Hand-over after the visit to the crop survey group.

They fly cameras and sampling gear over farmland, and their battery machines land too soon. They want a petrol unmanned helicopter: two rotors turning opposite ways on one mast, and two engines. We expect to sell five a year.

What it must do:
- Carry a 4 kg payload for 30 minutes on one filling.
- Stay under 25 kg at take-off, fuel and payload included. Their flight permit ends there.
- Sweep a circle of no more than 2 m, because they start between parked vehicles.
- With the blades off, fit a van rack 1.5 m long, 0.5 m wide and 1.0 m high.
- If one engine stops, come down under power and under control.
- If the radio's run signal is lost, both engines must stop, even with a flat battery on board.

Payload: their gear hangs underneath on four M3 screws, on a rectangle 92 mm across by 180 mm along. Its body is up to 150 wide, 350 long and 80 mm high, and is centred under the mast.

Use: dry, dusty fields, about a hundred flights a year. Engines are started by hand. Landings can reach three times the machine's weight, sometimes with one side touching first. Two people carry it, one at the nose and one at the tail, sometimes fully loaded. An engine must come out in the field with hand tools while the mast and rotors stay up.

Money: they will pay about €28,000. That leaves us €15,000 to build each one, and no more than €2,000 for tooling over the whole run.

The designer's answer:

**What has to be lifted, and what hits the ground**

1. *Rotor size.* At the 25 kg limit the thrust is 245 N. A 1.8 m circle has 2.54 m², so the ideal power is 245^1.5 / √(2 × 1.2 × 2.54) = 1.55 kW. I assume 55% efficiency for two rotors in one stream, which makes 2.8 kW. A 1.4 m rotor would need 3.6 kW. I take 1.8 m.

2. *Engines.* Two bought 26 cc two-strokes of 1.8 kW bring pull starter, magneto and clutch with them. After losses I count on 11 N m at each rotor: 2 × 11 × 137 rad/s = 3.0 kW at 1,310 rpm.

3. *Fuel.* Half an hour at full throttle, at a pessimistic 0.9 kg/kWh, takes 3.6 × 0.9 × 0.5 = 1.6 kg. Two 1.3 litre tanks hold about 1.9 kg. They stand beside the mast, so burning fuel doesn't shift the balance fore and aft.

**Two engines, two rotors, one set of gears**

4. *Engines fore and aft.* Each reaches 317 mm from the mast along its crankshaft. Side by side they would be 634 mm wide, and the rack allows 500.

5. *Shared drive.* One engine per rotor is simpler, but a dead engine would leave one rotor's torque unbalanced. So two 15-tooth bevel pinions run between two facing 45-tooth crowns. Either engine drives both rotors, at equal and opposite speeds.

6. *Two stages.* The ratio is 64/24 × 45/15 = 8. In one bevel stage the crown would be 150 mm across instead of 56. The first wheel is phenolic laminate on a steel pinion and runs dry. Its hub holds a freewheel, so a dead engine doesn't drag. That carries the engine's 1.6 N m × 64/24 = 4.3 N m and is rated 9.3. The 4.3 is a mean; the single cylinder's firing peaks have yet to be worked out.

**A mast with three members**

7. *Shafts.* A 20 x 14 tube turns the lower rotor, and a 12 x 6 tube inside it the upper one. A 4 mm yaw rod runs through both. Keys take torque, and circlips and collars take lift and weight. With both discs tilted 7°, the top bearing sees about 600 N, an estimate.

8. *Yaw.* The gears fix both speeds, so yaw must come from blade pitch. Moving the rod 5 mm changes the upper blades by about 5°. At stall the servo pushes 2 N m / 16 mm × 2 = 250 N. Over its free 617 mm the rod would buckle at 63 N. Two acetal guides cut the span to 205 mm and raise that to 570 N.

**Blades and heads without a mould**

9. *Blades.* Moulded laminate would take the tooling money for 30 blades a year. Each blade is two routed ash halves, glued round a 660 mm brass bar that brings the balance close to the pitch axis.

10. *Heads.* A blade pulls about 0.2 kg × 0.5 m × 137² = 1.9 kN; I design for 2.2 kN. The 5 mm flap pin runs in two bushes 5 long: 2,200 / (2 × 5 × 5) = 44 MPa. The M5 screw that holds the grip sees 2,200 / 14.2 = 155 MPa. Hubs, blocks and grips are 7075.

11. *Swashplates.* Three rods pass between the lower blades and tilt the upper plate with the lower. At 1 N m a blade each of six links carries 42 N, so four servos on 10 mm horns need 6 × 42 / 4 × 0.010 = 0.63 N m each. They are rated 0.7 and give 2 at their peak, which also covers twice that blade load. Opposite pairs make pitch and roll directly. The price is that four servos on one plate must be trimmed together, or they fight.

**A frame that lands and is carried**

12. *Frame.* Two laser-cut 3 mm plates stand 64 mm apart, with milled blocks between them. A welded frame would need a jig and boring afterwards. Here dowels locate the bearings.

13. *Struts.* One side first puts 25 × 9.81 × 3 / 2 = 368 N on each of two legs. Over 132 mm to the saddle that is 49 N m, or about 550 MPa in a 12 x 1 tube. Aluminium 6061 yields near 275, so the struts are 42CrMo4, hardened to 42 HRC. The skids are aluminium.

14. *Nose and tail tubes.* Carried at its ends, the machine puts 96 N on the boom's end, 563 mm behind the bulkhead: 54 N m / 435 mm³ = 124 MPa in 25 x 1 tube.

**Stopping when nobody says run**

15. A relay's resting contacts earth both magnetos. Only run pulses from the radio hold it in, so a flat battery also stops the engines. The stop leads have their own route. The rear one lies in the port rail's angle, 7 mm above the rail's underside, because below it the payload could crush the lead. Two 2.5 Ah packs feed a 20 A regulator; seven stalled servos draw 18.2 A.

**Making five a year**

- Laser: side plates, deck, trays, hub plates, tail surfaces. The fin's foot is folded.
- Milling from plate: blocks, clamps, scissors, gear housing. Inside corners are rounded for ordinary cutters.
- Turning: layshafts, pinion shafts, swashplate rings, filter cans. Arms are milled afterwards. The rotor shafts are ground from drawn tube.
- Nylon powder printing: nose box, brace ends, aerial clamps. These need no tools.
- Bought: engines, bevel gears, bearings, servos, tanks, link ends.

**Putting it together**

1. Build the gearbox with both shafts, add the bearing blocks, and close the side plates round them.
2. Fit inner stage plates, bulkheads, tubes and landing gear.
3. Pass each layshaft, assembled at the bench, through its inner plate. Fit each engine with its outer plate.
4. Fit the servo deck, then thread swashplates and heads down the mast.
5. Drop in the yaw rod with its mixer, and snap on its links.
6. Add tail, nose box, tanks, hoses and leads. Test the stop circuit, then bolt on the blades.

For service an engine leaves with its outer plate once its fuel hose and leads are free, the screws are out and the dowels driven through. For the front engine the nose box is first unplugged and slid forward on its tube. The mast stays up.

**Check against the brief**

- Payload 4 kg: missed, because no flight is safe until the flap stops and the stiffer tower are worked out; then to be tested. Power at 25 kg is 2.8 kW of 3.0, which is thin; at the 21.3 kg added up below it is 2.2.
- Payload mounting: met. The holes are there and the rails stand 118 mm up. The tank trays' screws reach 6 mm below the rails, so an 8 mm spacer is glued under each hole, which leaves 30 mm to the ground. The payload's screws pass 2 + 8 = 10 mm of rail and spacer.
- 30 minutes: missed for the same reason, then to be tested; the fuel covers it at full throttle.
- Under 25 kg: met on paper. The 13.5 kg dry budget gives 19.4 kg. Adding up the pieces gives nearer 15.4 kg dry, so 21.3 kg. To be weighed.
- Circle 2 m: met, 1.8 m.
- Rack: met, 1,358 long, 408 wide over the filter studs, and 892 high with the yaw rod up.
- One engine out: missed for the same reason, then to be tested. One gives about 1.5 kW at the rotors, so the machine sinks but keeps its controls. How fast it touches down must first be worked out against the landing load.
- Loss of run signal: met by the relay's resting state while the stop leads are whole; to be tested on each machine. A broken lead lets its engine run on. So the rear one is kept clear of the payload, and the relay ends every flight, which shows a break. But both circuits share one earth lead, and if that breaks both engines run on, so a second must be added.
- Dust, and a hundred flights a year: missed while no flight is safe. Each engine has a foam filter; the wear of filters and laminate wheels is to be tested.
- Hand starting: missed until a lock holds the rotors, then to be tested. Each engine has a pull starter, but the front grip stands 13 mm from the nose box, so its cord must be pulled over the box.
- Landing: missed until the rails and skids are stronger. The struts hold at 550 MPa, as steel of 42 HRC yields near 1,150. With one side down, the rail above takes 368 × 230 / 92 = 920 N, 9 mm outside its web. Its 2 mm flange yields unless 45 mm of it share that, so it needs stiffeners, then a test. A skid caught on a stone midway between its struts bends: 736 N × 476 mm / 4 / 166 mm³ = 530 MPa, against 275. It needs a stronger tube.
- Carrying: the boom bears it alone at 124 MPa, under half of 6061's yield. The braces share the load, and their clamp's grip and M3 foot bolts are to be tested.
- Engine change: to be tested; the front engine needs the nose box moved first.
- Five a year at €15,000: not costed, nor is the tooling against its €2,000; both need quotes before release. Bought engines and gears, routed blades and mould-free processes serve it.

Dangers still open: the blades' flutter is untried. Rotors 170 mm apart touch if blades flap towards each other by more than about 5.7° each, and their dampers allow more. Hard stops in the spindle blocks must keep the tips apart, and the cyclic, now 7°, must stay within them; both angles have to be worked out with the blades' own bending counted. The mast's whirling speed is estimated at 1,680 rpm on a rigid frame, but sideways only about 1,300. That is the running speed, so the tower must be stiffened sideways until they lie 20% apart, at 1.2 × 1,310 = 1,570 rpm. Even a rigid tower would pass that by only 7%, on an estimate; if the tap test shows less, the mast must be thicker too. So the first run is tied down by the skids, after a tap test, with everyone behind cover. There is no rotor brake, and the starters are pulled under the blades. A lock must hold the rotors against both engines until it is pulled out from outside their circle. Where it grips, and how it comes free under their 2 × 11 = 22 N m, has to be worked out.

Open points, not yet in the model that follows, and all holding up its release:
- flap stops and cyclic limit
- stiffer tower, and a thicker mast if the tap test shows under 1,570 rpm
- rotor lock
- rail stiffeners over the struts, and stronger skids
- second earth lead for the stop circuit

design.py (build123d, millimetres) builds the pieces and their assembly, and ends with product, the parts list, where each made piece names the folder of its shop programs. Its other words: bodies: what moves as one, the first standing still; joins: how the copies of a body hold; joints: a tree, each at 0 in the pose drawn; loops: pins that close a linkage; couples: gears, screws, belts and cables; cables: drawn only; order: each copy with the way it comes from, and how far; show: about six seconds of the product at work; carries: the load of its use; yearly: how many are made in a year; spec: the ratings, loads, sizes and flows of such a product; drives: what moves each axis; tools: tool points with their payload; balances: it walks, flies, swims or balances. Part 1 of 4:

FILE: design.py
"""Twin-engine coaxial unmanned helicopter. The mast is the z axis, the nose points to -y, port is +x."""
from contextlib import contextmanager
from math import acos, asin, atan, atan2, cos, degrees, hypot, pi, radians, sin, sqrt, tan

from build123d import *


# Threads and holes
PITCH = {2.5: 0.45, 3: 0.5, 4: 0.7, 5: 0.8, 6: 1.0, 8: 1.25}
CLEAR = {2.5: 2.9, 3: 3.4, 4: 4.5, 5: 5.5}
LEAD_IN, TIGHT, BOND = 0.4, 0.01, 0.03  # chamfer; interference of a pressed bearing ring; gap for retaining compound
EDGE_BREAK = 0.3  # chamfer on the cut edges of pieces that are too long to tumble
HOUSED = 0.015  # the transmission's bearing seats are N7; the rings are pressed in with retaining compound, which holds when the aluminium is warm
DOWEL_D, DOWEL_L = 3, 10  # ISO 2338 m6
DOWEL_DEPTH, DOWEL_SLOT = 8.5, (4, DOWEL_D + 0.02)  # the second dowel of a pair stands in a slot that points at the first
PRESSED = 0.025  # interference of pressed pins and bushes
SHAFT_KEY, KEYSEAT, KEYWAY = (5, 3, 16), 1.9, 1.2  # DIN 6885-3, and its depths in shaft and hub
CIRCLIPS = {12: (11.5, 1, 1.8, 3.3), 20: (19, 1.2, 2.6, 4)}  # DIN 471: groove, thickness, width, lugs
SNAP_RINGS = {22: (22.8, 1, 1.75), 30: (28.5, 1.5, 2.3), 35: (36.2, 1.2, 2.3), 40: (38.5, 1.5, 2.3), 42: (43.5, 1.5, 2.3), 52: (53.5, 1.5, 2.3)}  # likewise
GROOVE_PLAY = 0.1

# Bearings: bore, outside, width
B624, B688, B6900, B6000, B6001 = (4, 13, 5), (8, 16, 5), (10, 22, 6), (10, 26, 8), (12, 28, 8)
B6904, B6806, B6808 = (20, 37, 9), (30, 42, 7), (40, 52, 7)
THRUST, NEEDLE, FREEWHEEL = (8, 16, 5), (12, 16, 14), (12, 32, 10)
FLAP_BUSH, PIVOT_BUSH, ROCKER_BUSH, GUIDE_BUSH, SLIDER_BUSH = (5, 7, 5), (4, 5.5, 3), (6, 8, 6), (3, 4.5, 5), (12, 14, 25)  # wrapped, PTFE-lined
GE20, GE12 = (20, 35, 12, 29, 16), (12, 22, 7, 18, 10)  # also the ball's diameter and width

# Frame
HALF, PLATE_T = 32, 3  # half the width between the side plates
SIDE = HALF + PLATE_T
FRAME_END, FRAME_LOW, FRAME_TOP, TOWER_TOP = 262, 120, 192, 436
TOWER = [(140, FRAME_TOP), (116, 213), (72, 222), (72, 322), (38, 392), (38, TOWER_TOP)]
BULKHEAD_Y, BULKHEAD_T, TUBE_BLOCK_Y, TUBE_BLOCK_LOW, TUBE_CAP_LOW = 256, 12, 168, 171, 155
BULKHEAD_SCREWS_Z, BULKHEAD_TOP_X, BULKHEAD_WEB, LEAD_HOLE = (186, 176), 17, 3, 13
LEAD_X, LEAD_Z, BARB_D, WAIST_D, LEAD_WAY = 24, 158, LEAD_HOLE + 0.6, LEAD_HOLE - 0.05, 11.4  # a servo plug passes beside four leads
LEAD_BUSH = [(LEAD_WAY, -BULKHEAD_T - 2), (LEAD_HOLE - 0.6, -BULKHEAD_T - 2), (BARB_D, -BULKHEAD_T - 0.6), (BARB_D, -BULKHEAD_T - 0.2),
             (WAIST_D, -BULKHEAD_T - 0.2), (WAIST_D, 0), (15, 0), (15, 1), (LEAD_WAY, 1)]
RAIL, RAIL_T, RAIL_SCREW_Z, RAIL_BOLTS_Y = 20, 2, 130, (120, 214)
RAIL_LOW = FRAME_LOW - RAIL_T
PAYLOAD_Y, PAYLOAD_DROP = 90, 8  # holes in the rails, and the spacers under them
ENGINE_PLATE_Y = (161, 266)
TUBE_D, TUBE_WALL, TUBE_Z, TUBE_START, BOOM_END, NOSE_END = 25, 1, 176, 161, 825, 530
TUBE_CAP_W, TUBE_CAP_GAP, ROOT_CLAMP_Y = 30, 0.5, 229

# Landing gear
SKID_D, SKID_WALL, SKID_X, SKID_REAR, SKID_BEND_Y, SKID_RISE, SKID_R, SKID_TIP = 16, 1, 180, 295, -275, 18, 100, 42
STRUT_D, STRUT_WALL, STRUT_Y, STRUT_SLOPE, STRUT_R, STRUT_SHORT = 12, 1, 238, 41, 30, 10
STRUT_Z = RAIL_LOW - STRUT_D / 2
TEE_TOE, TEE_SCREW_Z = (14, -12), 30
SKID_Z = TEE_TOE[0] / 2 * cos(radians(STRUT_SLOPE)) - TEE_TOE[1] * sin(radians(STRUT_SLOPE))  # the tees stand on the floor
STRUT_LEG = (STRUT_Z - SKID_Z) / sin(radians(STRUT_SLOPE))
STRUT_KNEE = SKID_X - STRUT_LEG * cos(radians(STRUT_SLOPE))
SADDLE_X, SADDLE_W, SADDLE_SCREW = 46, 12, 10
TEE = [(0, TEE_TOE[1]), TEE_TOE, (20, -8), (20, 11), (16, 16), (16, 38, 0.5), (12.05, 38, LEAD_IN), (12.05, STRUT_SHORT), (0, STRUT_SHORT)]
AERIAL_D, AERIAL_UP, AERIAL_IN, AERIAL_BOLT = 12, 99, 9, 17  # the clamps' place along the leg; the tube's end and its bolt from the strut
AERIAL_HOLES = (AERIAL_BOLT - AERIAL_IN, 2 * STRUT_Y - AERIAL_BOLT - AERIAL_IN)
TIE_Y, TIE_DROP = 75, 7.5
STRUT_WRAP, LEG_WRAP = 30, 50

# Tail and nose
CLAMP_W, CLAMP_TOP, CLAMP_SCREW_X, CLAMP_PINCH_Z, CLAMP_LUG, CLAMP_SLIT = 10, 19, 14, -20, 7.5, 3.2
TAIL_CLAMPS_Y, NOSE_CLAMPS_Y = (742, 802), (-373, -478)
TAIL_Y = sum(TAIL_CLAMPS_Y) / 2
TAIL_SPAN, TAIL_CHORD, TAIL_T = 286, 76, 1.5
FIN_H, FIN_NOSE_H, FIN_REAR, FIN_FOOT, FIN_BEND_R = 199, 52, 54, 21, 1.5
BRACE_D, BRACE_EYE_T, BRACE_SOCKET, BRACE_SPACER = 8, 12, 12, 6
BRACE_FOOT = Vector(SIDE + RAIL_T + BRACE_SPACER + BRACE_EYE_T / 2, RAIL_BOLTS_Y[1], RAIL_SCREW_Z)
BRACE_HEAD = Vector(CLAMP_LUG + BRACE_EYE_T / 2, TAIL_CLAMPS_Y[0], TUBE_Z + CLAMP_PINCH_Z)
BRACE_RUN = BRACE_HEAD - BRACE_FOOT
BOX_W, BOX_L, BOX_H, BOX_WALL, BOX_Y = 100, 186, 60, 2.5, -423
BOX_Z = TUBE_Z + CLAMP_TOP
BOARD_W, BOARD_L, BOARD_T, BOARD_Y, BOARD_Z, BOARD_HOLES = 52, 80, 1.6, 32, 10, (44, 72)
SERVO_PLUGS = [(x, y) for x in (-16.5, -5.5, 5.5, 16.5) for y in (27, 17)]
POWER_PLUG, SIGNAL_PLUG, STOP_PLUG = (-15, -18), (0, -33), (14.5, -21)
XT60, XT60_KEY, XT60_HEADER = (15.5, 8.1, 8), 2.6, 10.1  # the power plug's grip and its cut corners; the height of its header
BATTERY, REGULATOR, STABILISER, RECEIVER = (17, 106, 50), (24, 46, 20), (30, 40, 15), (22, 40, 14)
BATTERY_AT, REGULATOR_AT, STABILISER_AT, RECEIVER_AT = (37, 22), (33, -60), (0, -29), (-33, -62)
BAND_AT, BAND_W, CLIP_EYE = 36, 16, 6.7  # the batteries' straps, and the lead clips
LEAD_SLOT, STOP_HOLE, SWITCH_AT = (0, 84), (41, 84), (-62, 42)

# Tanks
TANK_W, TANK_L, TANK_SHOULDER, TANK_H, TANK_R, TANK_CAP_X = 82, 96, 174, 207, 18, 24
TRAY_T, TRAY_SCREW_Y, PAD_T = 2, 16, 4
TANK_X, TANK_Z = SIDE + PAD_T + TANK_W / 2, FRAME_LOW + TRAY_T + PAD_T
STRAP_Z, STRAP_W, STRAP_T = 230, 21, 1.2

# Engines; their own sizes count from the crankshaft under the plug, y away from the mast
ENGINE_Y, ENGINE_Z = 195, 275
FLANGE_BOLTS, ENGINE_FEET = 48, [(x, y) for x in (-18, 18) for y in (-14, 16)]
CARB_Z, CARB_FACE, CARB_SCREW, THROTTLE_X = 51, 108, 14, 88
CLUTCH_D, CLUTCH_Y = 54, (-67, -51)
BRACKET_Y, BRACKET_SCREWS, THROTTLE_SERVO_Z = -55, [(43, -11), (43, -27)], -19
FILTER_FLOOR, FILTER_SEAT, FILTER_TOP, FILTER_LID, FILTER_DISH, FILTER_HOLE = 13, 28, 92, 3.5, (61, 2), 8
FILTER_BASE = [(0, 0), (38, 0, 0.5), (38, 8), (62, 11), (62, 17), (69.5, 19), (69.5, FILTER_SEAT), (67.9, FILTER_SEAT), (67.9, FILTER_SEAT + 3, LEAD_IN),
               (60, FILTER_SEAT + 3), (60, 21), (55, FILTER_FLOOR), (0, FILTER_FLOOR)]
FILTER_CAN = [(68, FILTER_SEAT, 0.3), (70, FILTER_SEAT, 0.2), (70, FILTER_TOP - 5), (68.5, FILTER_TOP - 1.5), (64, FILTER_TOP), (FILTER_DISH[0], FILTER_TOP),
              (FILTER_DISH[0], FILTER_TOP - FILTER_DISH[1]), (0, FILTER_TOP - FILTER_DISH[1]), (0, FILTER_TOP - FILTER_LID), (68, FILTER_TOP - FILTER_LID, 2)]

# Transmission, 8 to 1
MODULE, PINION_TEETH, WHEEL_TEETH, BEVEL_TEETH, CROWN_TEETH = 1.25, 24, 64, 15, 45
BACKLASH, BEVEL_FACE, BEVEL_SHIFT = 0.08, 9, 0.35
GEAR_Z = ENGINE_Z + MODULE * (PINION_TEETH + WHEEL_TEETH) / 2
HOUSING_L, HOUSING_H, HOUSING_BORE, PINION_WAY, STAGE_BORE = 92, 52, 59, 23, 18
HOUSING_SCREWS, HOUSING_DOWEL_Y, COVER_SCREWS, COVER_L, COVER_FLANGE, GREASE_R = (78, 36), 26, (52, 54), 66, 5, 24
CROWN_FACE, CROWN_KEY_Z, CROWN_SCREW_Z, CROWN_BACK, CROWN_WALL, SENSOR_R, BEVEL_PIN_Y = 7.5, 17, 20, 14, 5.5, 22, 33.5
INNER_PLATE_Y, OUTER_PLATE_Y, STAGE_T, STAGE_TOP, STAGE_NECK, CAP_SCREW_X = 62, 104, 8, 378, 20, 13
INNER_PLATE_SCREWS_Z, OUTER_PLATE_SCREWS_Z, OUTER_PLATE_LEG = (245, 312), (160, 200), 12
INNER_PLATE_DOWELS_Z, OUTER_PLATE_DOWELS_Z = (254, 303), (209, 170)  # hole, slot
LAYSHAFT_WAY = B6000[1] + 1  # the layshaft passes the inner stage plate with its bearing and bevel pinion on
REGISTER, SPIGOT, PINION_FLOAT = 60, (54, 2), 0.2  # the clutch housing's bore; bore and height of the ring that centres it
WHEEL_Y, WHEEL_W, WHEEL_BORE, WHEEL_SCREW_R, WHEEL_HUB_Y = 76, 16, 38, 24, 72
FREEWHEEL_Y = WHEEL_Y + WHEEL_W - FREEWHEEL[2]
LAY_BEARING_Y = HOUSING_L / 2 - B6000[2]
LAYSHAFT = [(0, 21), (7.99, 21, LEAD_IN), (7.99, LAY_BEARING_Y), (10 + TIGHT, LAY_BEARING_Y, 0.3), (10 + TIGHT, HOUSING_L / 2), (14, HOUSING_L / 2),
            (14, FREEWHEEL_Y), (12 + 2 * TIGHT, FREEWHEEL_Y), (12 + 2 * TIGHT, OUTER_PLATE_Y, 0.3), (10, OUTER_PLATE_Y), (10, OUTER_PLATE_Y + B6900[2], 0.5), (0, OUTER_PLATE_Y + B6900[2])]
PINION_Y, PINION_OD, BELL_Y = (WHEEL_Y - 1, WHEEL_Y + WHEEL_W + 1), MODULE * (PINION_TEETH + 2), 114
BELL_THREAD, BELL_RELIEF = 11, (6.3, 2.5)
PINION_SHAFT = [(0, 64), (10, 64, 0.5), (10, INNER_PLATE_Y + STAGE_T + PINION_FLOAT), (13, INNER_PLATE_Y + STAGE_T + PINION_FLOAT), (13, PINION_Y[0]), (PINION_OD, PINION_Y[0], 0.5),
                (PINION_OD, PINION_Y[1], 0.5), (13, PINION_Y[1]), (13, OUTER_PLATE_Y), (10, OUTER_PLATE_Y), (10, BELL_Y, 0.3), (8, BELL_Y),
                (8, BELL_Y + BELL_THREAD, 0.9), (0, BELL_Y + BELL_THREAD)]
WHEEL = [(WHEEL_BORE, 0, 0.5), (MODULE * (WHEEL_TEETH + 2), 0, 0.5), (MODULE * (WHEEL_TEETH + 2), WHEEL_W, 0.5), (WHEEL_BORE, WHEEL_W, 0.5)]
WHEEL_HUB = [(28, WHEEL_HUB_Y), (55, WHEEL_HUB_Y, 0.3), (55, WHEEL_Y), (WHEEL_BORE - 0.05, WHEEL_Y), (WHEEL_BORE - 0.05, WHEEL_Y + WHEEL_W, 0.5),
             (31.96, WHEEL_Y + WHEEL_W, LEAD_IN), (31.96, FREEWHEEL_Y), (28, FREEWHEEL_Y)]

# Mast
OUTER_D, OUTER_BORE, INNER_D, INNER_BORE, GROUND = 20, 14, 12, 6, 0.04
BUSH_SEAT, NEEDLE_SEAT, RACEWAY = (7.3, 12), (15.98, 15), 30  # the drawn cup is pressed into N6; its raceway is hardened so long
OUTER_SHAFT_Z, INNER_SHAFT_Z = (GEAR_Z + 4, 675), (225, 846)
CHROME_UM = 17  # hard chrome brings the ground inner shaft up to 12 h6 for the needles
INNER_FIT = INNER_D + 0.03  # a bore that slides over the 12 h6
SLIDE_Z, SLIDE_PLAY = OUTER_SHAFT_Z[1] + 2, 0.04  # above the needles the shaft is so much thinner, so that the GE12C's ball and the slider's bush slide on it
SLIDE_D = INNER_D - GROUND - SLIDE_PLAY
UPPER_BLOCK_T, UPPER_BLOCK_SCREW_Y, BLOCK_DOWEL_Y = 12, 21, 6.5
UPPER_BLOCK_Z = TOWER_TOP - UPPER_BLOCK_T
TOWER_BRACE_Z, TOWER_BRACE_T = 394, 10
LOWER_BLOCK_Z, LOWER_BLOCK_T, LOWER_BLOCK_SCREW_Y = 256, 12, 15
COLLAR_H, COLLAR_SCREW, COLLAR_SLIT, OUTER_COLLAR_H, OUTER_COLLAR_SCREW = 10, 5.5, 2.7, 18, 12
OUTER_COLLAR = [(OUTER_D, 0, 0.3), (24.5, 0), (24.5, 5), (27, 5, 0.3), (27, OUTER_COLLAR_H, 0.5), (OUTER_D, OUTER_COLLAR_H, LEAD_IN)]
INNER_COLLAR = [(INNER_FIT, 0, 0.3), (16.5, 0), (16.5, 1), (23, 1, 0.3), (23, COLLAR_H, 0.5), (INNER_FIT, COLLAR_H, LEAD_IN)]

# Rotor heads; radii count from the mast
LOWER_HUB_Z, UPPER_HUB_Z, LOWER_AZIMUTH, UPPER_AZIMUTH = 620, 790, -52, 0
ROTOR_R, BLADE_BOLT_R, CHORD, NOSE, THICKNESS, TRAILING_T = 900, 115, 60, 16, 0.13, 1
SET_PITCH, DROOP, CONING = -3, 1.3, 1  # at low stick; at rest on the dampers; in flight
SWUNG = {"lower": (1, 0, -5), "upper": (0, -3, 5)}
ROOT_T, ROOT_W, ROOT_L, ROOT_BLEND, ROOT_TOE, DOUBLER_T, ROOT_PLAY = 8, 24, 32, 90, 0.3, 2, 0.2
BLADE_BOLT_L, BLADE_BOLT_SHANK = 35, 25  # the plain shank passes the blade's root and bears in both cheeks of the fork
ROOT_PIN_D, ROOT_PINS = 4, (15, 27)  # through both doublers and the wood
# Brass in the nose and hollows behind it balance each section at 28 % of the chord, by the pitch axis
WEIGHT, WEIGHT_L, WEIGHT_AT = (4.8, 3.2), 660, (435, -9.5)
WEIGHT_SLOT = (WEIGHT_AT[1], 5, WEIGHT[1] / 2 + 0.05)
HOLLOWS = [WEIGHT_SLOT, (-0.5, 6, 2.5), (9, 10, 2.5), (20.5, 10, 1.7), (30, 6, 0.9)]  # behind the bolt, width, depth in each half
TONGUE, STAR_T, STAR_R, STAR_W, STAR_CORE, HUB_D, HUB_BOLTS_R = 12, 5, 42, 16, 20, 30, (25, 36)
HUB_TOP, HUB_KEY_Z, GUIDE_R, GUIDE_ANGLE, GUIDE_SEAT = 24, 12, 10.5, 30, 9
LOWER_SKIRT, UPPER_SKIRT = (-44, 17.5, 12), (-25, 13.5, 8.2)  # its foot, the depth of its slit, its pinch screws from the axis
PINCH_UP, PINCH_SEAT, PINCH_HEAD = 5, 5.5, 6
STAR_TOP = TONGUE / 2 + STAR_T
LOWER_HUB = [(OUTER_D, LOWER_SKIRT[0], LEAD_IN), (HUB_D, LOWER_SKIRT[0], 0.5), (HUB_D, TONGUE / 2), (2 * STAR_R, TONGUE / 2), (2 * STAR_R, STAR_TOP),
             (27, STAR_TOP), (27, HUB_TOP, 0.5), (OUTER_D, HUB_TOP, 0.2)]
UPPER_HUB = [(INNER_D, UPPER_SKIRT[0], LEAD_IN), (24, UPPER_SKIRT[0], 0.5), (24, -STAR_TOP), (2 * STAR_R, -STAR_TOP), (2 * STAR_R, -TONGUE / 2), (HUB_D, -TONGUE / 2),
             (HUB_D, 10), (27, 11.5), (27, HUB_TOP, 0.5), (INNER_D, HUB_TOP, 0.2)]
BLOCK_R, BLOCK_W, BLOCK_H, FLAP_R, FLAP = (17, 44, 57), 20, 22, 45, 7.5
SPINDLE_D, SPINDLE_R, SPINDLE_ROOM, SPINDLE_THREAD, DAMPER_SEAT, GRIP_BORE = 10, 39, (10.1, 11.8), 11, (17, 7), 12
SPINDLE_DEPTH = BLOCK_R[2] - SPINDLE_R + 0.5
GRIP_R, GRIP_W, GRIP_H, FORK_R, FORK_GAP, NECK_D, GRIP_WEB = 59, 20, 27, 82, 17, 20, 6
ARM_R, ARM_W, ARM_SCREW_R, ARM_OD = 60, 11, 67, 27
THRUST_R, GRIP_END = GRIP_R + B688[2] + GRIP_WEB, BLADE_BOLT_R + GRIP_W / 2
SPINDLE_END = THRUST_R + THRUST[2] + 0.5 + B688[2]
SPINDLE = [(0, SPINDLE_R), (8.2, SPINDLE_R, 0.5), (SPINDLE_D, FLAP_R), (SPINDLE_D, GRIP_R), (7.99, GRIP_R, 0.2),
           (7.99, SPINDLE_END, LEAD_IN), (0, SPINDLE_END)]
GRIP_SEAT = B688[1] - TIGHT
GRIP = [(GRIP_SEAT, GRIP_R, LEAD_IN), (NECK_D - 0.04, GRIP_R, LEAD_IN), (NECK_D - 0.04, ARM_R + ARM_W), (22, ARM_R + ARM_W), (31, 79), (31, GRIP_END),
        (GRIP_SEAT, GRIP_END, LEAD_IN), (GRIP_SEAT, THRUST_R), (GRIP_BORE, THRUST_R), (GRIP_BORE, GRIP_R + B688[2]), (GRIP_SEAT, GRIP_R + B688[2])]
LOWER_BALL, UPPER_BALL = (50, 24), (50, 42)  # pitch arm's ball: along the blade, behind it

# Swashplates, scissors and links
BALL_D, BALL_OUT, STUD_THREAD, END_L, END_FLOOR, ROD_D, ROD_THREAD = 5, 5, 4.5, 18, 8, 3, 9.5
LOWER_SWASH_Z, UPPER_SWASH_Z = 517, 692
SWASH_R, FIXED_R, FIXED_Z, MIDDLE_R, DRIVER_R, TOP_Z = 49, 36, -12, 33, 34, 11  # ball circles, and their heights over the plates' centres
TOP_R = 44  # the long links stand upright instead of drawing in, so that both rotors get nearly the same cyclic
PITCH_LINK_ANGLE, ROD_ANGLE = 29, 60  # from the blades
# The rotors turn opposite ways, and each flaps a quarter turn after its pitch. So a lower and an upper blade read the swashplates
# half a turn apart in all (29 and 155 degrees behind themselves), and both discs tilt the same way.
LONG_LINK_ANGLE = -155
LOWER_DRIVER_ANGLE, MIDDLE_DRIVER_ANGLE, UPPER_DRIVER_ANGLE, FIXED_DRIVER_ANGLE = 282, 274, 128, 45
DRIVER_H, UPPER_DRIVER_OFFSET = 8, 6
UPPER_DRIVER_BALL = UPPER_DRIVER_ANGLE + degrees(asin(UPPER_DRIVER_OFFSET / DRIVER_R))
LOWER_DRIVER_Z, MIDDLE_DRIVER_Z, UPPER_DRIVER_Z, FIXED_DRIVER_Z = 568, 651, 746, 465
OUTER_PIVOT_R, INNER_PIVOT_R, LONG_ARM, SHORT_ARM, KNUCKLE_L, LUG_W = 18, 13, 42, 22, 13, 6
POST_SCREWS_R, SUNK_HEAD = (20, 28.5), 6.7
LEVER_T, LEVER_PLAY, PIVOT_D, SCISSOR_W = 3.9, 0.05, 4, 8.6
LOWER_SWASH_DISC = [(35 + BOND, -18.5, LEAD_IN), (40 - BOND, -18.5, LEAD_IN), (40 - BOND, -8.5), (43.5, -8.5), (43.5, -3.5), (2 * (SWASH_R - BALL_OUT), -3.5, 0.3),
                    (2 * (SWASH_R - BALL_OUT), 3.5, 0.3), (74, 3.5), (58, 14), (52, 14), (46, 8), (31, 8), (31, 6), (35 + BOND, 6)]
DISC_CORE, DISC_ARM_W, DISC_WINDOW = 23, 32, (32, 9)
LOWER_SWASH_RING = [(48, -17.5), (2 * (FIXED_R - BALL_OUT), -17.5, 1), (2 * (FIXED_R - BALL_OUT), -5.2, 0.3), (52 + BOND, -5.2, LEAD_IN),
                    (52 + BOND, -15.5), (48, -15.5)]
SWASH_ARM_W, TOP_CORE = 8, 18
UPPER_SWASH_STAR = [(50, -14, 0.3), (55, -14), (68, -11), (2 * (SWASH_R - BALL_OUT), -3.5), (2 * (SWASH_R - BALL_OUT), 3.5), (48, 3.5),
                    (48, 6.7, 0.3), (42 + BOND, 6.7, LEAD_IN), (42 + BOND, -3.5), (39, -3.5), (39, -5.5), (50, -5.5)]
UPPER_SWASH_RING = [(22 + BOND, -6.5, LEAD_IN), (30 - BOND, -6.5, LEAD_IN), (30 - BOND, 3.5), (33.5, 3.5), (33.5, 7.5), (2 * (TOP_R - BALL_OUT), 7.5),
                    (2 * (TOP_R - BALL_OUT), 14.5), (26, 14.5), (20, 6), (20, 3.5), (22 + BOND, 3.5)]
# Each bearing ring lies between a shoulder and a snap ring: its seat, the face that the snap ring bears on, and the side it lies on
RETAINED = {"Lower swash disc": [(35, -GE20[2] / 2, -1), (40, FIXED_Z - B6808[2] / 2, -1)], "Lower swash ring": [(52, FIXED_Z + B6808[2] / 2, 1)],
            "Upper swash ring": [(22, -GE12[2] / 2, -1), (30, -B6806[2] / 2, -1)], "Upper swash star": [(42, B6806[2] / 2, 1)]}
LINKS = {"Servo rod": 40, "Mixer rod": 52.5, "Throttle rod": 70, "Pitch rod": 104, "Long rod": 140, "Connecting rod": UPPER_SWASH_Z - LOWER_SWASH_Z}  # ball to ball

# Servos; their own sizes count from the output's axis, at the ears' underside
SERVO_MID, SERVO_WINDOW, SERVO_HOLES, EAR_T, HORN, HORN_FACE = -10.1, (41, 20.6), (49.5, 10), 2.5, 16, 16.6
SERVO_Z, DECK_T, DECK_SCREWS, MOUNT_T, MOUNT_TOP, MOUNT_FOOT_X, MOUNT_TIE_X = 461, 4, (50, 24), 6, 27, (-5, 12), 6
SWASH_HORN, HORN_RISE = 10, 4  # the swashplate's servos use the horn's inner hole, which stands so high at low stick
SERVO_R = FIXED_R + BALL_OUT + HORN_FACE
MOUNT_R = SERVO_R - EAR_T - MOUNT_T / 2
DECK_TOP, TIE_T = TOWER_TOP + DECK_T, 2

# Yaw control
MIXER_Z, SLIDER_FLAT, SLIDER_H, SLIDER_FOOT, SLIDER_ROOF, SLIDER_TOP, YAW_TRAVEL = 838, 14, 14, -17, 14, 21, 5.2
# A rocker swings about y, in line with its blade, and reaches round the slider to the long link a third of a turn further back
ROCKER_IN, ROCKER_OUT, ROCKER_RISE = Vector(LOWER_BALL[1], -40, 3), Vector(UPPER_BALL[1], UPPER_BALL[0], 3), 5
ROCKER_BAR, ROCKER_H, ROCKER_BOSS_W, ROCKER_ARM_W, ROCKER_ROOT = 7, 13, 11, 9, 30
ROCKER_Y = (SLIDER_FLAT + 2, SLIDER_FLAT + 2 + 2 * ROCKER_BUSH[2])
ROCKER_THREAD, ROCKER_RELIEF, ROCKER_PIN_FLATS, ROCKER_SCREW = 6.8, (3.8, 1.2), 9, 7
ROCKER_PIN = [(0, SLIDER_FLAT - ROCKER_THREAD), (5, SLIDER_FLAT - ROCKER_THREAD, 0.5), (5, SLIDER_FLAT), (11, SLIDER_FLAT), (11, ROCKER_Y[0] - LEVER_PLAY),
              (ROCKER_BUSH[0] - 0.03, ROCKER_Y[0] - LEVER_PLAY), (ROCKER_BUSH[0] - 0.03, ROCKER_Y[1] + LEVER_PLAY, 0.3), (0, ROCKER_Y[1] + LEVER_PLAY)]
YAW_ROD_D, YAW_ROD_Z, YAW_THREADS = 4, (191, 887), (30, 55)
YAW_LEVER_Z, YAW_LEVER, FOOT_FACE, FOOT_H, YAW_SPACER = 206, 48, 14.55, 14, 20
YAW_SERVO = (-YAW_LEVER - HORN, YAW_LEVER_Z - LINKS["Servo rod"])
# The lever is a yoke that lifts the rod's foot on both sides. Its pivot, the rod and its ball lie on one line in plan, so nothing twists it
YOKE_H, YOKE_WINDOW, YOKE_BAR, YOKE_R, YOKE_CHEEK = 10, 28, 6, 3.2, FOOT_FACE + LEVER_PLAY
YOKE_EYE, YOKE_SLOT = BALL_OUT - YOKE_CHEEK - LEVER_T / 2, (2, PIVOT_D + 0.05)
LEVER_POST_L = HALF + YOKE_EYE - LEVER_PLAY
LEVER_POST, LEVER_POST_THREADS = [(0, 0), (11, 0, 0.3), (11, LEVER_POST_L, 1), (0, LEVER_POST_L)], (8.5, 5.5)
FOOT_SPACER = [(4.1, 0), (6.5, 0), (6.5, FOOT_H - 2 * B624[2]), (4.1, FOOT_H - 2 * B624[2])]
ROD_BUSH = [(4.1, -10, 0.3), (BUSH_SEAT[0] + 0.06, -10, LEAD_IN), (BUSH_SEAT[0] + 0.06, 0), (11, 0), (11, 1), (4.1, 1, 0.3)]
ROD_GUIDE = [(YAW_ROD_D - 0.1, 0, 0.3), (INNER_BORE - 0.25, 0, 0.5), (INNER_BORE - 0.25, 12, 0.5), (YAW_ROD_D - 0.1, 12, 0.3)]
ROD_GUIDES_Z = (430, 635)  # they steady the rod in the inner shaft against whirling and buckling

X, Y, Z = Vector(1, 0, 0), Vector(0, 1, 0), Vector(0, 0, 1)
UP = (Align.CENTER, Align.CENTER, Align.MIN)
CUT = Mode.SUBTRACT
BOTH = (-1, 1)
THIRDS = (0, 120, 240)


# ---------------------------------------------------------------- features

def at(point, way=Z, across=None):
    """A place at point, its z along way and its x along across."""
    return Location(Plane(origin=Vector(point), x_dir=across, z_dir=Vector(way)))


def polar(radius, angle, z=0):
    return Vector(radius * cos(radians(angle)), radius * sin(radians(angle)), z)


def corners(pattern, z=0, centre=(0, 0)):
    return [Vector(centre[0] + i * pattern[0] / 2, centre[1] + j * pattern[1] / 2, z) for i in BOTH for j in BOTH]


def contour(profile):
    """A turned profile's corners (diameter, z, chamfer) as points (radius, z)."""
    ring, points = [Vector(p[0] / 2, p[1]) for p in profile], []
    for k, corner in enumerate(profile):
        sides = (ring[k - 1], ring[(k + 1) % len(ring)]) if len(corner) > 2 else ()
        points += [ring[k] + (side - ring[k]).normalized() * corner[2] for side in sides] or [ring[k]]
    return [(p.X, p.Y) for p in points]


def outline(points, plane=Plane.XY, radius=0):
    if sum(a[0] * b[1] - b[0] * a[1] for a, b in zip(points, [*points[1:], points[0]])) < 0:
        points = points[::-1]
    with BuildSketch(plane) as sketch:
        Polygon(*points, align=None)
        if radius:
            fillet(sketch.vertices(), radius)
    return sketch.sketch


def mirrored(half):
    return [*half, *[(-x, y) for x, y in reversed(half)]]


def turn(profile, mode=Mode.ADD):
    revolve(outline(contour(profile), Plane.XZ), Axis.Z, mode=mode)


def boss(point, way, d, length, mode=Mode.ADD):
    with Locations(at(point, way)):
        Cylinder(d / 2, length, align=UP, mode=mode)


def block(xs, ys, zs, mode=Mode.ADD):
    with Locations((sum(xs) / 2, sum(ys) / 2, sum(zs) / 2)):
        Box(abs(xs[1] - xs[0]), abs(ys[1] - ys[0]), abs(zs[1] - zs[0]), mode=mode)


def drill(points, way, d, depth):
    with Locations(*[at(p, way) for p in points]):
        Cylinder(d / 2, depth, align=UP, mode=CUT)


def tap(points, way, d, depth):
    """Blind threads; the tap drill runs two pitches further."""
    drill(points, way, d, depth)
    drill(points, way, d - PITCH[d], depth + 2 * PITCH[d])


def seat(point, way, d, depth):
    """A bored seat with its lead-in."""
    with Locations(at(point, way)):
        Cylinder(d / 2, depth, align=UP, mode=CUT)
        Cone(d / 2 + LEAD_IN, d / 2, LEAD_IN, align=UP, mode=CUT)


def radial(feature, radius, angles, z, d, depth):
    for angle in angles:
        feature([polar(radius, angle, z)], -polar(1, angle), d, depth)


def tap_sides(places, d, depth):
    """Threads for the side plates' screws, at (y, z) in both end faces."""
    for s in BOTH:
        tap([(s * HALF, y, z) for y, z in places], -s * X, d, depth)


def dowel_sides(y, z, depth=DOWEL_DEPTH):
    for s in BOTH:
        drill([(s * HALF, y, z)], -s * X, DOWEL_D, depth)


def dowel_pairs(hole_y, slot_y, z, depth=DOWEL_DEPTH):
    """In both end faces, a reamed hole that locates the piece and a slot that keeps it from turning."""
    dowel_sides(hole_y, z, depth)
    for s in BOTH:
        with BuildSketch(Plane.YZ.offset(s * HALF)) as slot:
            with Locations((slot_y, z)):
                SlotOverall(*DOWEL_SLOT)
        extrude(slot.sketch, -s * depth, mode=CUT)


def groove_span(d, face, way):
    """The groove of the ring for that seat: its diameter, its lower edge and its width."""
    size, thickness, *_ = (CIRCLIPS | SNAP_RINGS)[d]
    return size, face - (thickness + GROOVE_PLAY) * (way < 0), thickness + GROOVE_PLAY


def ring_grooves(rings):
    for d, face, way in rings:
        size, low, width = groove_span(d, face, way)
        turn([(size, low), (2 * d - size, low), (2 * d - size, low + width), (size, low + width)], CUT)


def keyway(bore, angle=0):
    with Locations(Rot(0, 0, angle)):
        Box(bore / 2 + KEYWAY, SHAFT_KEY[0], 200, align=(Align.MIN, Align.CENTER, Align.CENTER), mode=CUT)


def servo_opening(thickness, z=0):
    with BuildSketch(Plane.XY.offset(z)) as opening:
        with Locations((SERVO_MID, 0)):
            RectangleRounded(*SERVO_WINDOW, 1.7)
            with GridLocations(*SERVO_HOLES, 2, 2):
                Circle(3 / 2)
    extrude(opening.sketch, thickness, mode=CUT)


def flank(teeth, shift=0.0, steps=4):
    """An involute flank at 20 degrees, from root to tip, as (radius, angle from the tooth's middle)."""
    pitch, slope = MODULE * teeth / 2, radians(20)
    base, root, tip = pitch * cos(slope), pitch - (1.25 - shift) * MODULE, pitch + (1 + shift) * MODULE
    half = (pi * MODULE / 2 + 2 * shift * MODULE * tan(slope) - BACKLASH) / (2 * pitch) + tan(slope) - slope
    radii = [root + (tip - root) * k / steps for k in range(steps + 1)]
    return [(r, half - tan(roll := acos(min(base / r, 1))) + roll) for r in radii]


def cut_teeth(teeth, z, width):
    side = flank(teeth)
    tooth = [(r, -a) for r, a in side] + side[::-1]
    with BuildSketch(Plane.XY.offset(z)) as gaps:
        Circle(side[-1][0] + 1)
        Polygon(*[polar(r, degrees(a) + 360 * k / teeth) for k in range(teeth) for r, a in tooth], align=None, mode=CUT)
    extrude(gaps.sketch, width, mode=CUT)


def turned(profile):
    with BuildPart() as piece:
        turn(profile)
    return piece.part


def tube(d, bore, length):
    with BuildPart() as piece:
        Cylinder(d / 2, length, align=UP)
        Cylinder(bore / 2, length, align=UP, mode=CUT)
    return piece.part


# ---------------------------------------------------------------- frame
# Upright plates are drawn lying, their y the height over the floor.

def make_side_plate():
    with BuildPart() as plate:
        with BuildSketch():
            add(outline(mirrored([(FRAME_END, FRAME_LOW), (FRAME_END, FRAME_TOP), *TOWER]), radius=3))
            with Locations(*[(s * 186, 157) for s in BOTH]):
                RectangleRounded(104, 26, 11, mode=CUT)
            with Locations((0, 376)):
                SlotOverall(46, 24, rotation=90, mode=CUT)
            with Locations((0, 418)):
                RegularPolygon(8, 3, rotation=90, mode=CUT)
            with Locations((0, 180)):
                RectangleRounded(70, 66, 10, mode=CUT)  # reaches the yaw rod's foot
            with Locations((0, 285)):
                SlotOverall(90, 24, mode=CUT)
            with Locations(*[(s * (TANK_L + STRAP_T) / 2, STRAP_Z) for s in BOTH]):
                SlotOverall(STRAP_W + 4, 3, rotation=90, mode=CUT)  # for the tank strap
            with Locations((YAW_SERVO[0], YAW_SERVO[1] - SERVO_MID)):
                RectangleRounded(*SERVO_WINDOW[::-1], 1.7, mode=CUT)
                with GridLocations(*SERVO_HOLES[::-1], 2, 2):
                    Circle(CLEAR[3] / 2, mode=CUT)
                with Locations((0, -SERVO_WINDOW[0] / 2)):
                    SlotOverall(18, 3, rotation=90, mode=CUT)  # for the servo's lead
            small = [(BULKHEAD_Y, RAIL_SCREW_Z), *[(y, z) for y in (BULKHEAD_Y, TUBE_BLOCK_Y) for z in BULKHEAD_SCREWS_Z], *[(y, RAIL_SCREW_Z) for y in RAIL_BOLTS_Y]]
            with Locations(*mirrored(small)):
                Circle(CLEAR[3] / 2, mode=CUT)
            with Locations(*mirrored(tower_screws() + [(OUTER_PLATE_Y + STAGE_T / 2, z) for z in OUTER_PLATE_SCREWS_Z]), (YAW_LEVER, YAW_LEVER_Z)):
                Circle(CLEAR[4] / 2, mode=CUT)
            with Locations(*tower_dowels(), *mirrored(outer_plate_dowels())):
                Circle((DOWEL_D - PRESSED) / 2, mode=CUT)
        extrude(amount=PLATE_T)
    return plate.part


def tower_screws():
    return [(UPPER_BLOCK_SCREW_Y, UPPER_BLOCK_Z + UPPER_BLOCK_T / 2), (UPPER_BLOCK_SCREW_Y, TOWER_BRACE_Z + TOWER_BRACE_T / 2), (LOWER_BLOCK_SCREW_Y, LOWER_BLOCK_Z + LOWER_BLOCK_T / 2),
            *[(HOUSING_SCREWS[0] / 2, GEAR_Z + s * HOUSING_SCREWS[1] / 2) for s in BOTH], *[(INNER_PLATE_Y + STAGE_T / 2, z) for z in INNER_PLATE_SCREWS_Z]]


def tower_dowels():
    return [(BLOCK_DOWEL_Y, UPPER_BLOCK_Z + UPPER_BLOCK_T / 2), (-BLOCK_DOWEL_Y, LOWER_BLOCK_Z + LOWER_BLOCK_T / 2),
            *mirrored([(HOUSING_DOWEL_Y, GEAR_Z), *[(INNER_PLATE_Y + STAGE_T / 2, z) for z in INNER_PLATE_DOWELS_Z]])]


def outer_plate_dowels():
    return [(OUTER_PLATE_Y + STAGE_T / 2, z) for z in OUTER_PLATE_DOWELS_Z]


def make_rail():
    """Angle along z; the leg along y lies on the side plate."""
    with BuildPart() as rail:
        extrude(outline([(0, 0), (RAIL, 0), (RAIL, RAIL_T), (RAIL_T, RAIL_T), (RAIL_T, RAIL), (0, RAIL)]), FRAME_END, both=True)
        drill([(0, RAIL_SCREW_Z - RAIL_LOW, s * y) for s in BOTH for y in (*RAIL_BOLTS_Y, BULKHEAD_Y)], X, CLEAR[3], RAIL_T)
        drill([(SADDLE_X - SIDE, 0, s * y) for s in BOTH for y in (TRAY_SCREW_Y, PAYLOAD_Y, STRUT_Y - SADDLE_SCREW, STRUT_Y + SADDLE_SCREW)], Y, CLEAR[3], RAIL_T)
    return rail.part


def tube_carrier(low, screws_z):
    with BuildPart() as carrier:
        block((-HALF, HALF), (low, FRAME_TOP), (0, BULKHEAD_T))
        tap_sides([(z, BULKHEAD_T / 2) for z in screws_z], 3, 8)
        tap([(s * BULKHEAD_TOP_X, FRAME_TOP, BULKHEAD_T / 2) for s in BOTH], -Y, 3, 8)
    return carrier.part


def make_bulkhead():
    with BuildPart() as bulkhead:
        add(tube_carrier(FRAME_LOW, (*BULKHEAD_SCREWS_Z, RAIL_SCREW_Z)))
        seat((0, TUBE_Z, BULKHEAD_T), -Z, TUBE_D + 0.1, BULKHEAD_T)
        with BuildSketch(Plane.XY.offset(BULKHEAD_T)):
            with Locations((0, 141)):
                RectangleRounded(32, 34, 6)
        extrude(amount=BULKHEAD_WEB - BULKHEAD_T, mode=CUT)  # lightened from inside
        drill([(s * LEAD_X, LEAD_Z, 0) for s in BOTH], Z, LEAD_HOLE, BULKHEAD_T)
    return bulkhead.part


def make_lead_bush():
    return turned(LEAD_BUSH)


def make_tube_block():
    with BuildPart() as carrier:
        add(tube_carrier(TUBE_BLOCK_LOW, BULKHEAD_SCREWS_Z))
        with BuildSketch():
            with Locations((0, TUBE_Z)):
                Circle(TUBE_D / 2)
            with Locations((0, TUBE_Z + TUBE_CAP_GAP)):
                RectangleRounded(TUBE_CAP_W + 7, 20, 3.2, align=(Align.CENTER, Align.MAX))
        extrude(amount=BULKHEAD_T, mode=CUT)
        drill([(0, TUBE_Z, BULKHEAD_T / 2)], Y, CLEAR[4], FRAME_TOP - TUBE_Z)
    return carrier.part


def make_tube_cap():
    """The tube's cross bolt draws it up against the tube."""
    low = TUBE_CAP_LOW - TUBE_Z
    with BuildPart() as cap:
        extrude(outline(mirrored([(6, low), (TUBE_CAP_W / 2, low / 2), (TUBE_CAP_W / 2, -TUBE_CAP_GAP)])), BULKHEAD_T / 2, both=True)
        Cylinder(TUBE_D / 2, BULKHEAD_T, mode=CUT)
        drill([(0, 0, 0)], -Y, 4, -low)
    return cap.part


def make_engine_plate():
    with BuildPart() as plate:
        extrude(outline(mirrored([(SIDE, y) for y in ENGINE_PLATE_Y]), radius=3), PLATE_T)
        drill([(s * BULKHEAD_TOP_X, y) for s in BOTH for y in (TUBE_BLOCK_Y, BULKHEAD_Y)], Z, CLEAR[3], PLATE_T)
        with Locations(*[(s * CLAMP_SCREW_X, ROOT_CLAMP_Y, PLATE_T) for s in BOTH]):
            CounterSinkHole(CLEAR[3] / 2, SUNK_HEAD / 2, PLATE_T, 90)  # the engine slides in over these screws
        drill([(0, TUBE_BLOCK_Y)], Z, CLEAR[4], PLATE_T)
        with BuildSketch():
            with Locations((0, ENGINE_Y + 4)):
                SlotOverall(44, 22, rotation=90)
        extrude(amount=PLATE_T, mode=CUT)
        drill([(x, ENGINE_Y + y) for x, y in ENGINE_FEET], Z, CLEAR[5], PLATE_T)
    return plate.part


def make_tank_tray():
    with BuildPart() as tray:
        extrude(outline([(x, y) for y, x in mirrored([(26, SIDE + RAIL_T + 1), (26, TANK_X + TANK_W / 2 + 6)])], radius=3), TRAY_T)
        drill([(SADDLE_X, s * TRAY_SCREW_Y) for s in BOTH], Z, CLEAR[3], TRAY_T)
    return tray.part


def make_tank_pad():
    with BuildPart() as pad:
        with BuildSketch():
            RectangleRounded(70, 40, 3)
        extrude(amount=PAD_T)
    return pad.part


# ---------------------------------------------------------------- landing gear

def bent_tube(points, radius, d, wall):
    with BuildPart() as piece:
        with BuildLine() as path:
            FilletPolyline(*points, radius=radius)
        with BuildSketch(Plane(Vector(points[0]), z_dir=Vector(points[1]) - Vector(points[0]))):
            Circle(d / 2)
            Circle(d / 2 - wall, mode=CUT)
        sweep(path=path.line)
    return piece.part


def make_strut():
    foot = Vector(STRUT_KNEE, 0) + polar(STRUT_LEG - STRUT_SHORT, -STRUT_SLOPE)
    return bent_tube([(-foot.X, foot.Y), (-STRUT_KNEE, 0), (STRUT_KNEE, 0), (foot.X, foot.Y)], STRUT_R, STRUT_D, STRUT_WALL)


def make_skid():
    tangent = SKID_R * tan(radians(SKID_RISE / 2))
    knee = Vector(SKID_REAR - SKID_BEND_Y + tangent, 0)
    return bent_tube([Vector(), knee, knee + polar(tangent + SKID_TIP, SKID_RISE)], SKID_R, SKID_D, SKID_WALL)


def make_skid_tee():
    with BuildPart() as tee:
        turn(TEE)
        drill([(0, -12, 0)], Y, SKID_D + 0.1, 24)
        drill([(0, 0, -12)], Z, 3, 6)
        drill([(0, 0, z) for z in (0, TEE_SCREW_Z)], X, 3, 11)
    return tee.part


def make_strut_saddle():
    with BuildPart() as saddle:
        with BuildSketch():
            add(outline(mirrored([(8, -10), (15, -5), (15, STRUT_D / 2 - 0.3)]), radius=1))
            SlotCenterPoint((0, STRUT_D / 2), (0, 0), STRUT_D, mode=CUT)
        extrude(amount=SADDLE_W / 2, both=True)
        drill([(s * SADDLE_SCREW, STRUT_D / 2, 0) for s in BOTH], -Y, 3, 16)
    return saddle.part


def make_aerial_clamp():
    """Clips on the strut (along z) and takes the tube's end (along y)."""
    with BuildPart() as clamp:
        extrude(outline(mirrored([(9, -16), (9, 24)]), radius=2), 8, both=True)
        drill([(0, 0, -8)], Z, STRUT_D, 16)
        block((-1, 1), (-16, 0), (-8, 8), CUT)
        drill([(0, AERIAL_IN, 0)], Y, AERIAL_D + 0.3, 16)
        drill([(9, y, 0) for y in (-11, AERIAL_BOLT)], -X, CLEAR[3], 18)
    return clamp.part


def make_aerial_tube():
    with BuildPart() as piece:
        add(tube(AERIAL_D, AERIAL_D - 2, 2 * (STRUT_Y - AERIAL_IN)))
        drill([(AERIAL_D / 2, 0, z) for z in AERIAL_HOLES], -X, CLEAR[3], AERIAL_D)
    return piece.part


# ---------------------------------------------------------------- tail and nose

def frame_tube(end):
    with BuildPart() as piece:
        add(tube(TUBE_D, TUBE_D - 2 * TUBE_WALL, end - TUBE_START))
        chamfer(piece.edges().filter_by(GeomType.CIRCLE).group_by(SortBy.RADIUS)[-1], EDGE_BREAK)
        drill([(TUBE_D / 2, 0, TUBE_BLOCK_Y - TUBE_START)], -X, 4.1, TUBE_D)
    return piece.part


def make_boom():
    return frame_tube(BOOM_END)


def make_nose_tube():
    return frame_tube(NOSE_END)


def tube_clamp(top):
    with BuildPart() as clamp:
        with BuildSketch() as face:
            Circle(16)
            add(outline(mirrored([(15, 2), (19, 8), (19, top)])))
            with Locations((0, CLAMP_PINCH_Z + 3)):
                Rectangle(2 * CLAMP_LUG, 16)
            fillet(face.vertices().filter_by(lambda v: -16 < v.Y < 6 and abs(v.Y) > 1), 3.5)
            Circle(TUBE_D / 2, mode=CUT)
            with Locations((0, CLAMP_PINCH_Z)):
                Rectangle(CLAMP_SLIT, 20, mode=CUT)
        extrude(amount=CLAMP_W / 2, both=True)
        tap([(s * CLAMP_SCREW_X, top, 0) for s in BOTH], -Y, 3, 8)
        drill([(CLAMP_LUG, CLAMP_PINCH_Z, 0)], -X, CLEAR[3], 2 * CLAMP_LUG)
    return clamp.part


def make_tube_clamp():
    return tube_clamp(CLAMP_TOP)


def make_root_clamp():
    return tube_clamp(FRAME_TOP - TUBE_Z)


def tail_screws(sides=BOTH):
    return [(s * CLAMP_SCREW_X, y - TAIL_Y) for s in sides for y in TAIL_CLAMPS_Y]


def make_tailplane():
    with BuildPart() as tailplane:
        with BuildSketch():
            RectangleRounded(TAIL_SPAN, TAIL_CHORD, 2)
            with GridLocations(142, 1, 2, 1):
                RectangleRounded(96, 50, 2, mode=CUT)
        extrude(amount=TAIL_T)
        drill(tail_screws(), Z, CLEAR[3], TAIL_T)
    return tailplane.part


def fin_blade():
    """The fin's outline (y, z) above its bend."""
    low = FIN_BEND_R + TAIL_T
    return [(TAIL_CHORD / 2, low), (TAIL_CHORD / 2, low + 5), (FIN_REAR, low + 5), (FIN_REAR + 2, FIN_H), (FIN_REAR, FIN_H), (-TAIL_CHORD / 2, FIN_NOSE_H), (-TAIL_CHORD / 2, low)]

def make_fin():
    low = FIN_BEND_R + TAIL_T
    heel = -TAIL_T / 2 - FIN_BEND_R
    with BuildPart() as fin:
        extrude(outline(fin_blade(), Plane.YZ), TAIL_T / 2, both=True)
        with BuildSketch(Plane.XZ):
            with Locations((heel, low)):
                Circle(low)
                Circle(FIN_BEND_R, mode=CUT)
                Rectangle(low, low, align=(Align.MIN, Align.MAX), mode=Mode.INTERSECT)
            with Locations((heel, 0)):
                Rectangle(FIN_FOOT + heel, TAIL_T, align=(Align.MAX, Align.MIN))
        extrude(amount=TAIL_CHORD / 2, both=True)
        drill(tail_screws([-1]), Z, CLEAR[3], TAIL_T)
    return fin.part


def make_brace():
    return tube(BRACE_D, BRACE_D - 2, round(BRACE_RUN.length) - 2 * BRACE_SOCKET - 1)


def make_brace_end():
    """The eye's axis is z; the socket leans out of its plane as the brace does."""
    lean = asin(BRACE_RUN.X / BRACE_RUN.length)
    way = Vector(cos(lean), 0, sin(lean))
    with BuildPart() as end:
        Cylinder(4, BRACE_EYE_T)
        with Locations(at(way * 2, way)):
            Cone(3, 5.5, BRACE_SOCKET - 4, align=UP)
        boss(way * (BRACE_SOCKET - 2), way, 11, 18)
        drill([way * BRACE_SOCKET], way, BRACE_D + 0.2, 17)
        Cylinder(CLEAR[3] / 2, BRACE_EYE_T, mode=CUT)
    return end.part


def make_nose_box():
    with BuildPart() as box:
        with BuildSketch():
            RectangleRounded(BOX_W, BOX_L, 5)
        extrude(amount=BOX_H)
        offset(amount=-BOX_WALL, openings=box.faces().sort_by(Axis.Z)[-1])
        with BuildSketch(Plane.YZ.offset(-BOX_W / 2)):
            with Locations((10, BOX_H)):
                SlotOverall(66, 20, rotation=90)
        extrude(amount=BOX_WALL, mode=CUT)  # finger notch beside the battery
        for post in corners(BOARD_HOLES, 0, (0, BOARD_Y)):
            boss(post, Z, 7, BOARD_Z)
        with Locations(*corners((2 * BATTERY_AT[0] + 4, BATTERY[1] + BOX_WALL + 0.6), 0, (0, BATTERY_AT[1]))):
            Box(BATTERY[0] + 2, BOX_WALL, 14, align=UP)  # the batteries' end stops
        drill(corners(BOARD_HOLES, BOARD_Z, (0, BOARD_Y)), -Z, 2.3, BOARD_Z)
        drill([(s * CLAMP_SCREW_X, y - BOX_Y) for s in BOTH for y in NOSE_CLAMPS_Y], Z, CLEAR[3], BOX_WALL)
        with BuildSketch():
            with Locations(LEAD_SLOT):
                SlotOverall(64, 9)
            with Locations(STOP_HOLE):
                Circle(4.5)
            with Locations(*[(s * BATTERY_AT[0], BAND_AT) for s in BOTH]), GridLocations(BATTERY[0] + STRAP_T, 1, 2, 1):
                Rectangle(2.4, BAND_W + 2)
        extrude(amount=BOX_WALL, mode=CUT)
        with Locations((BOX_W / 2, *SWITCH_AT)):
            Box(3 * BOX_WALL, 19.2, 12.9, mode=CUT)
    return box.part


def make_servo_board():
    with BuildPart() as board:
        Box(BOARD_W, BOARD_L, BOARD_T, align=UP)
        drill(corners(BOARD_HOLES), Z, 3.2, BOARD_T)
    return board.part


# ---------------------------------------------------------------- transmission

def make_gear_housing():
    with BuildPart() as housing:
        Box(2 * HALF, HOUSING_L, HOUSING_H)
        for s in BOTH:
            seat(s * HOUSING_H / 2 * Z, -s * Z, HOUSING_BORE, HOUSING_H)
            seat(s * HOUSING_L / 2 * Y, -s * Y, B6000[1] - HOUSED, B6000[2])
            drill([s * HOUSING_L / 2 * Y], -s * Y, PINION_WAY, HOUSING_L / 2)  # the bevel pinion passes
            tap(corners(COVER_SCREWS, s * HOUSING_H / 2), -s * Z, 4, 10)
            with BuildSketch(Plane.XZ.offset(s * HOUSING_L / 2)):
                with GridLocations(1, HOUSING_H, 1, 2):
                    RectangleRounded(36, 20, 5.5)
                with GridLocations(2 * HALF, 1, 2, 1):
                    RectangleRounded(30, 24, 5.5)
            extrude(amount=s * (COVER_L - HOUSING_L) / 2, mode=CUT)  # lightened beyond the covers
        tap_sides([(p.X, p.Y) for p in corners(HOUSING_SCREWS)], 4, 9)
        dowel_pairs(-HOUSING_DOWEL_Y, HOUSING_DOWEL_Y, 0)
    return housing.part


def gear_cover(bearing, rib):
    """Lies on the housing at z = 0, its spigot below."""
    thickness = bearing[2] + 3
    with BuildPart() as cover:
        with BuildSketch():
            RectangleRounded(2 * HALF - 1, COVER_L, 5)
        extrude(amount=COVER_FLANGE)
        with BuildSketch() as plan:
            Circle(bearing[1] / 2 + 4)
            Rectangle(*rib)
            fillet(plan.vertices().filter_by(lambda v: hypot(v.X, v.Y) < bearing[1] / 2 + 5 and abs(v.Y) > 1), 5.5)
        extrude(amount=thickness)
        boss((0, 0, 0), -Z, HOUSING_BORE - 0.05, 2)
        seat((0, 0, -2), Z, bearing[1] - HOUSED, bearing[2] + 2)
        drill([(0, 0, 0)], Z, bearing[1] - 5, thickness)
        drill(corners(COVER_SCREWS), Z, CLEAR[4], thickness)
    return cover.part


def make_top_cover():
    with BuildPart() as cover:
        add(gear_cover(B6904, (2 * HALF - 1, 12)))
        drill([(GREASE_R, 0, -2)], Z, 6, 14)  # grease nipple
        drill([(-GREASE_R, 0, -2)], Z, 5, 14)  # breather
    return cover.part


def make_bottom_cover():
    with BuildPart() as cover:
        add(gear_cover(B6001, (12, COVER_L)))
        drill([(0, SENSOR_R, -2)], Z, 6, 13)
    return cover.part


def bearing_block(bearing, thickness, screw_y):
    with BuildPart() as carrier:
        Box(2 * HALF, 2 * screw_y + 10, thickness, align=UP)
        seat((0, 0, thickness), -Z, bearing[1] - HOUSED, bearing[2])
        drill([(0, 0, 0)], Z, bearing[1] - 5, thickness)
        tap_sides([(s * screw_y, thickness / 2) for s in BOTH], 4, 9)
        dowel_sides(BLOCK_DOWEL_Y, thickness / 2)
    return carrier.part


def make_upper_bearing_block():
    with BuildPart() as carrier:
        add(bearing_block(B6904, UPPER_BLOCK_T, UPPER_BLOCK_SCREW_Y))
        drill(corners(DECK_SCREWS), Z, CLEAR[4], UPPER_BLOCK_T)
    return carrier.part


def make_tower_brace():
    with BuildPart() as brace:
        with BuildSketch():
            Rectangle(2 * HALF, 2 * UPPER_BLOCK_SCREW_Y + 10)
            RectangleRounded(40, 2 * UPPER_BLOCK_SCREW_Y + 2, 5.5, mode=CUT)
        extrude(amount=TOWER_BRACE_T)
        drill(corners(DECK_SCREWS), Z, 4, TOWER_BRACE_T)
        tap_sides(mirrored([(UPPER_BLOCK_SCREW_Y, TOWER_BRACE_T / 2)]), 4, 9)
    return brace.part


def make_lower_bearing_block():
    return bearing_block(B6001, LOWER_BLOCK_T, LOWER_BLOCK_SCREW_Y)


def stage_plate(low, shoulder, seats):
    with BuildPart() as plate:
        with BuildSketch() as face:
            add(outline(mirrored([(HALF, low), (HALF, shoulder), (STAGE_NECK, shoulder + 16), (STAGE_NECK, STAGE_TOP)])))
            fillet(face.vertices().filter_by(lambda v: shoulder <= v.Y < STAGE_TOP), 8)
            with Locations((0, 357)):
                RectangleRounded(28, 18, 6, mode=CUT)
        extrude(amount=STAGE_T)
        for z in seats:
            seat((0, z, STAGE_T), -Z, B6900[1] - HOUSED, B6900[2])
            drill([(0, z, 0)], Z, STAGE_BORE, STAGE_T)
        tap([(s * CAP_SCREW_X, STAGE_TOP, STAGE_T / 2) for s in BOTH], -Y, 3, 8)
    return plate.part


def make_inner_stage_plate():
    with BuildPart() as plate:
        add(stage_plate(237, 322, [ENGINE_Z]))
        drill([(0, GEAR_Z, 0)], Z, LAYSHAFT_WAY, STAGE_T)
        with BuildSketch():
            for z, height in ((250.5, 19), (301, 22)):
                with Locations((0, z)):
                    RectangleRounded(38, height, 6)
        extrude(amount=STAGE_T, mode=CUT)
        tap_sides([(z, STAGE_T / 2) for z in INNER_PLATE_SCREWS_Z], 4, 9)
        dowel_pairs(*INNER_PLATE_DOWELS_Z, STAGE_T / 2)
    return plate.part


def make_outer_stage_plate():
    with BuildPart() as plate:
        add(stage_plate(152, 308, [ENGINE_Z, GEAR_Z]))
        with BuildSketch():
            with Locations((0, 202)):
                RectangleRounded(2 * (HALF - OUTER_PLATE_LEG), 84, 8)
        extrude(amount=STAGE_T, mode=CUT)
        drill(corners((FLANGE_BOLTS, FLANGE_BOLTS), 0, (0, ENGINE_Z)), Z, CLEAR[5], STAGE_T)
        with Locations((0, ENGINE_Z, -SPIGOT[1])):
            add(tube(REGISTER - 0.03, *SPIGOT))
        tap_sides([(z, STAGE_T / 2) for z in OUTER_PLATE_SCREWS_Z], 4, 9)
        dowel_pairs(*OUTER_PLATE_DOWELS_Z, STAGE_T / 2, OUTER_PLATE_LEG)  # the dowels drive through when the engine comes out
    return plate.part


def make_stage_cap():
    with BuildPart() as cap:
        with BuildSketch():
            RectangleRounded(2 * STAGE_NECK, OUTER_PLATE_Y - INNER_PLATE_Y + STAGE_T, 2)
        extrude(amount=PLATE_T)
        drill(corners((2 * CAP_SCREW_X, OUTER_PLATE_Y - INNER_PLATE_Y)), Z, CLEAR[3], PLATE_T)
    return cap.part


def make_layshaft():
    with BuildPart() as shaft:
        turn(LAYSHAFT)
        drill([(4, 0, BEVEL_PIN_Y)], -X, 3, 8)
    return shaft.part


def make_pinion_shaft():
    with BuildPart() as shaft:
        turn(PINION_SHAFT)
        with Locations(Z * BELL_Y):
            add(tube(9, *BELL_RELIEF), mode=CUT)
        cut_teeth(PINION_TEETH, PINION_Y[0], PINION_Y[1] - PINION_Y[0])
    return shaft.part


def make_spur_wheel():
    with BuildPart() as wheel:
        turn(WHEEL)
        drill([polar(WHEEL_SCREW_R, a) for a in THIRDS], Z, CLEAR[3], WHEEL_W)
        cut_teeth(WHEEL_TEETH, 0, WHEEL_W)
    return wheel.part


def make_wheel_hub():
    with BuildPart() as hub:
        turn(WHEEL_HUB)
        drill([polar(WHEEL_SCREW_R, a, WHEEL_HUB_Y) for a in THIRDS], Z, 3, WHEEL_Y - WHEEL_HUB_Y)
    return hub.part


# The shafts' keys (height) and circlips (the face they bear on, and the side they lie on)
SHAFT_KEYS = {OUTER_D: (GEAR_Z + CROWN_KEY_Z, LOWER_HUB_Z + HUB_KEY_Z), INNER_D: (GEAR_Z - CROWN_KEY_Z, UPPER_HUB_Z + HUB_KEY_Z)}
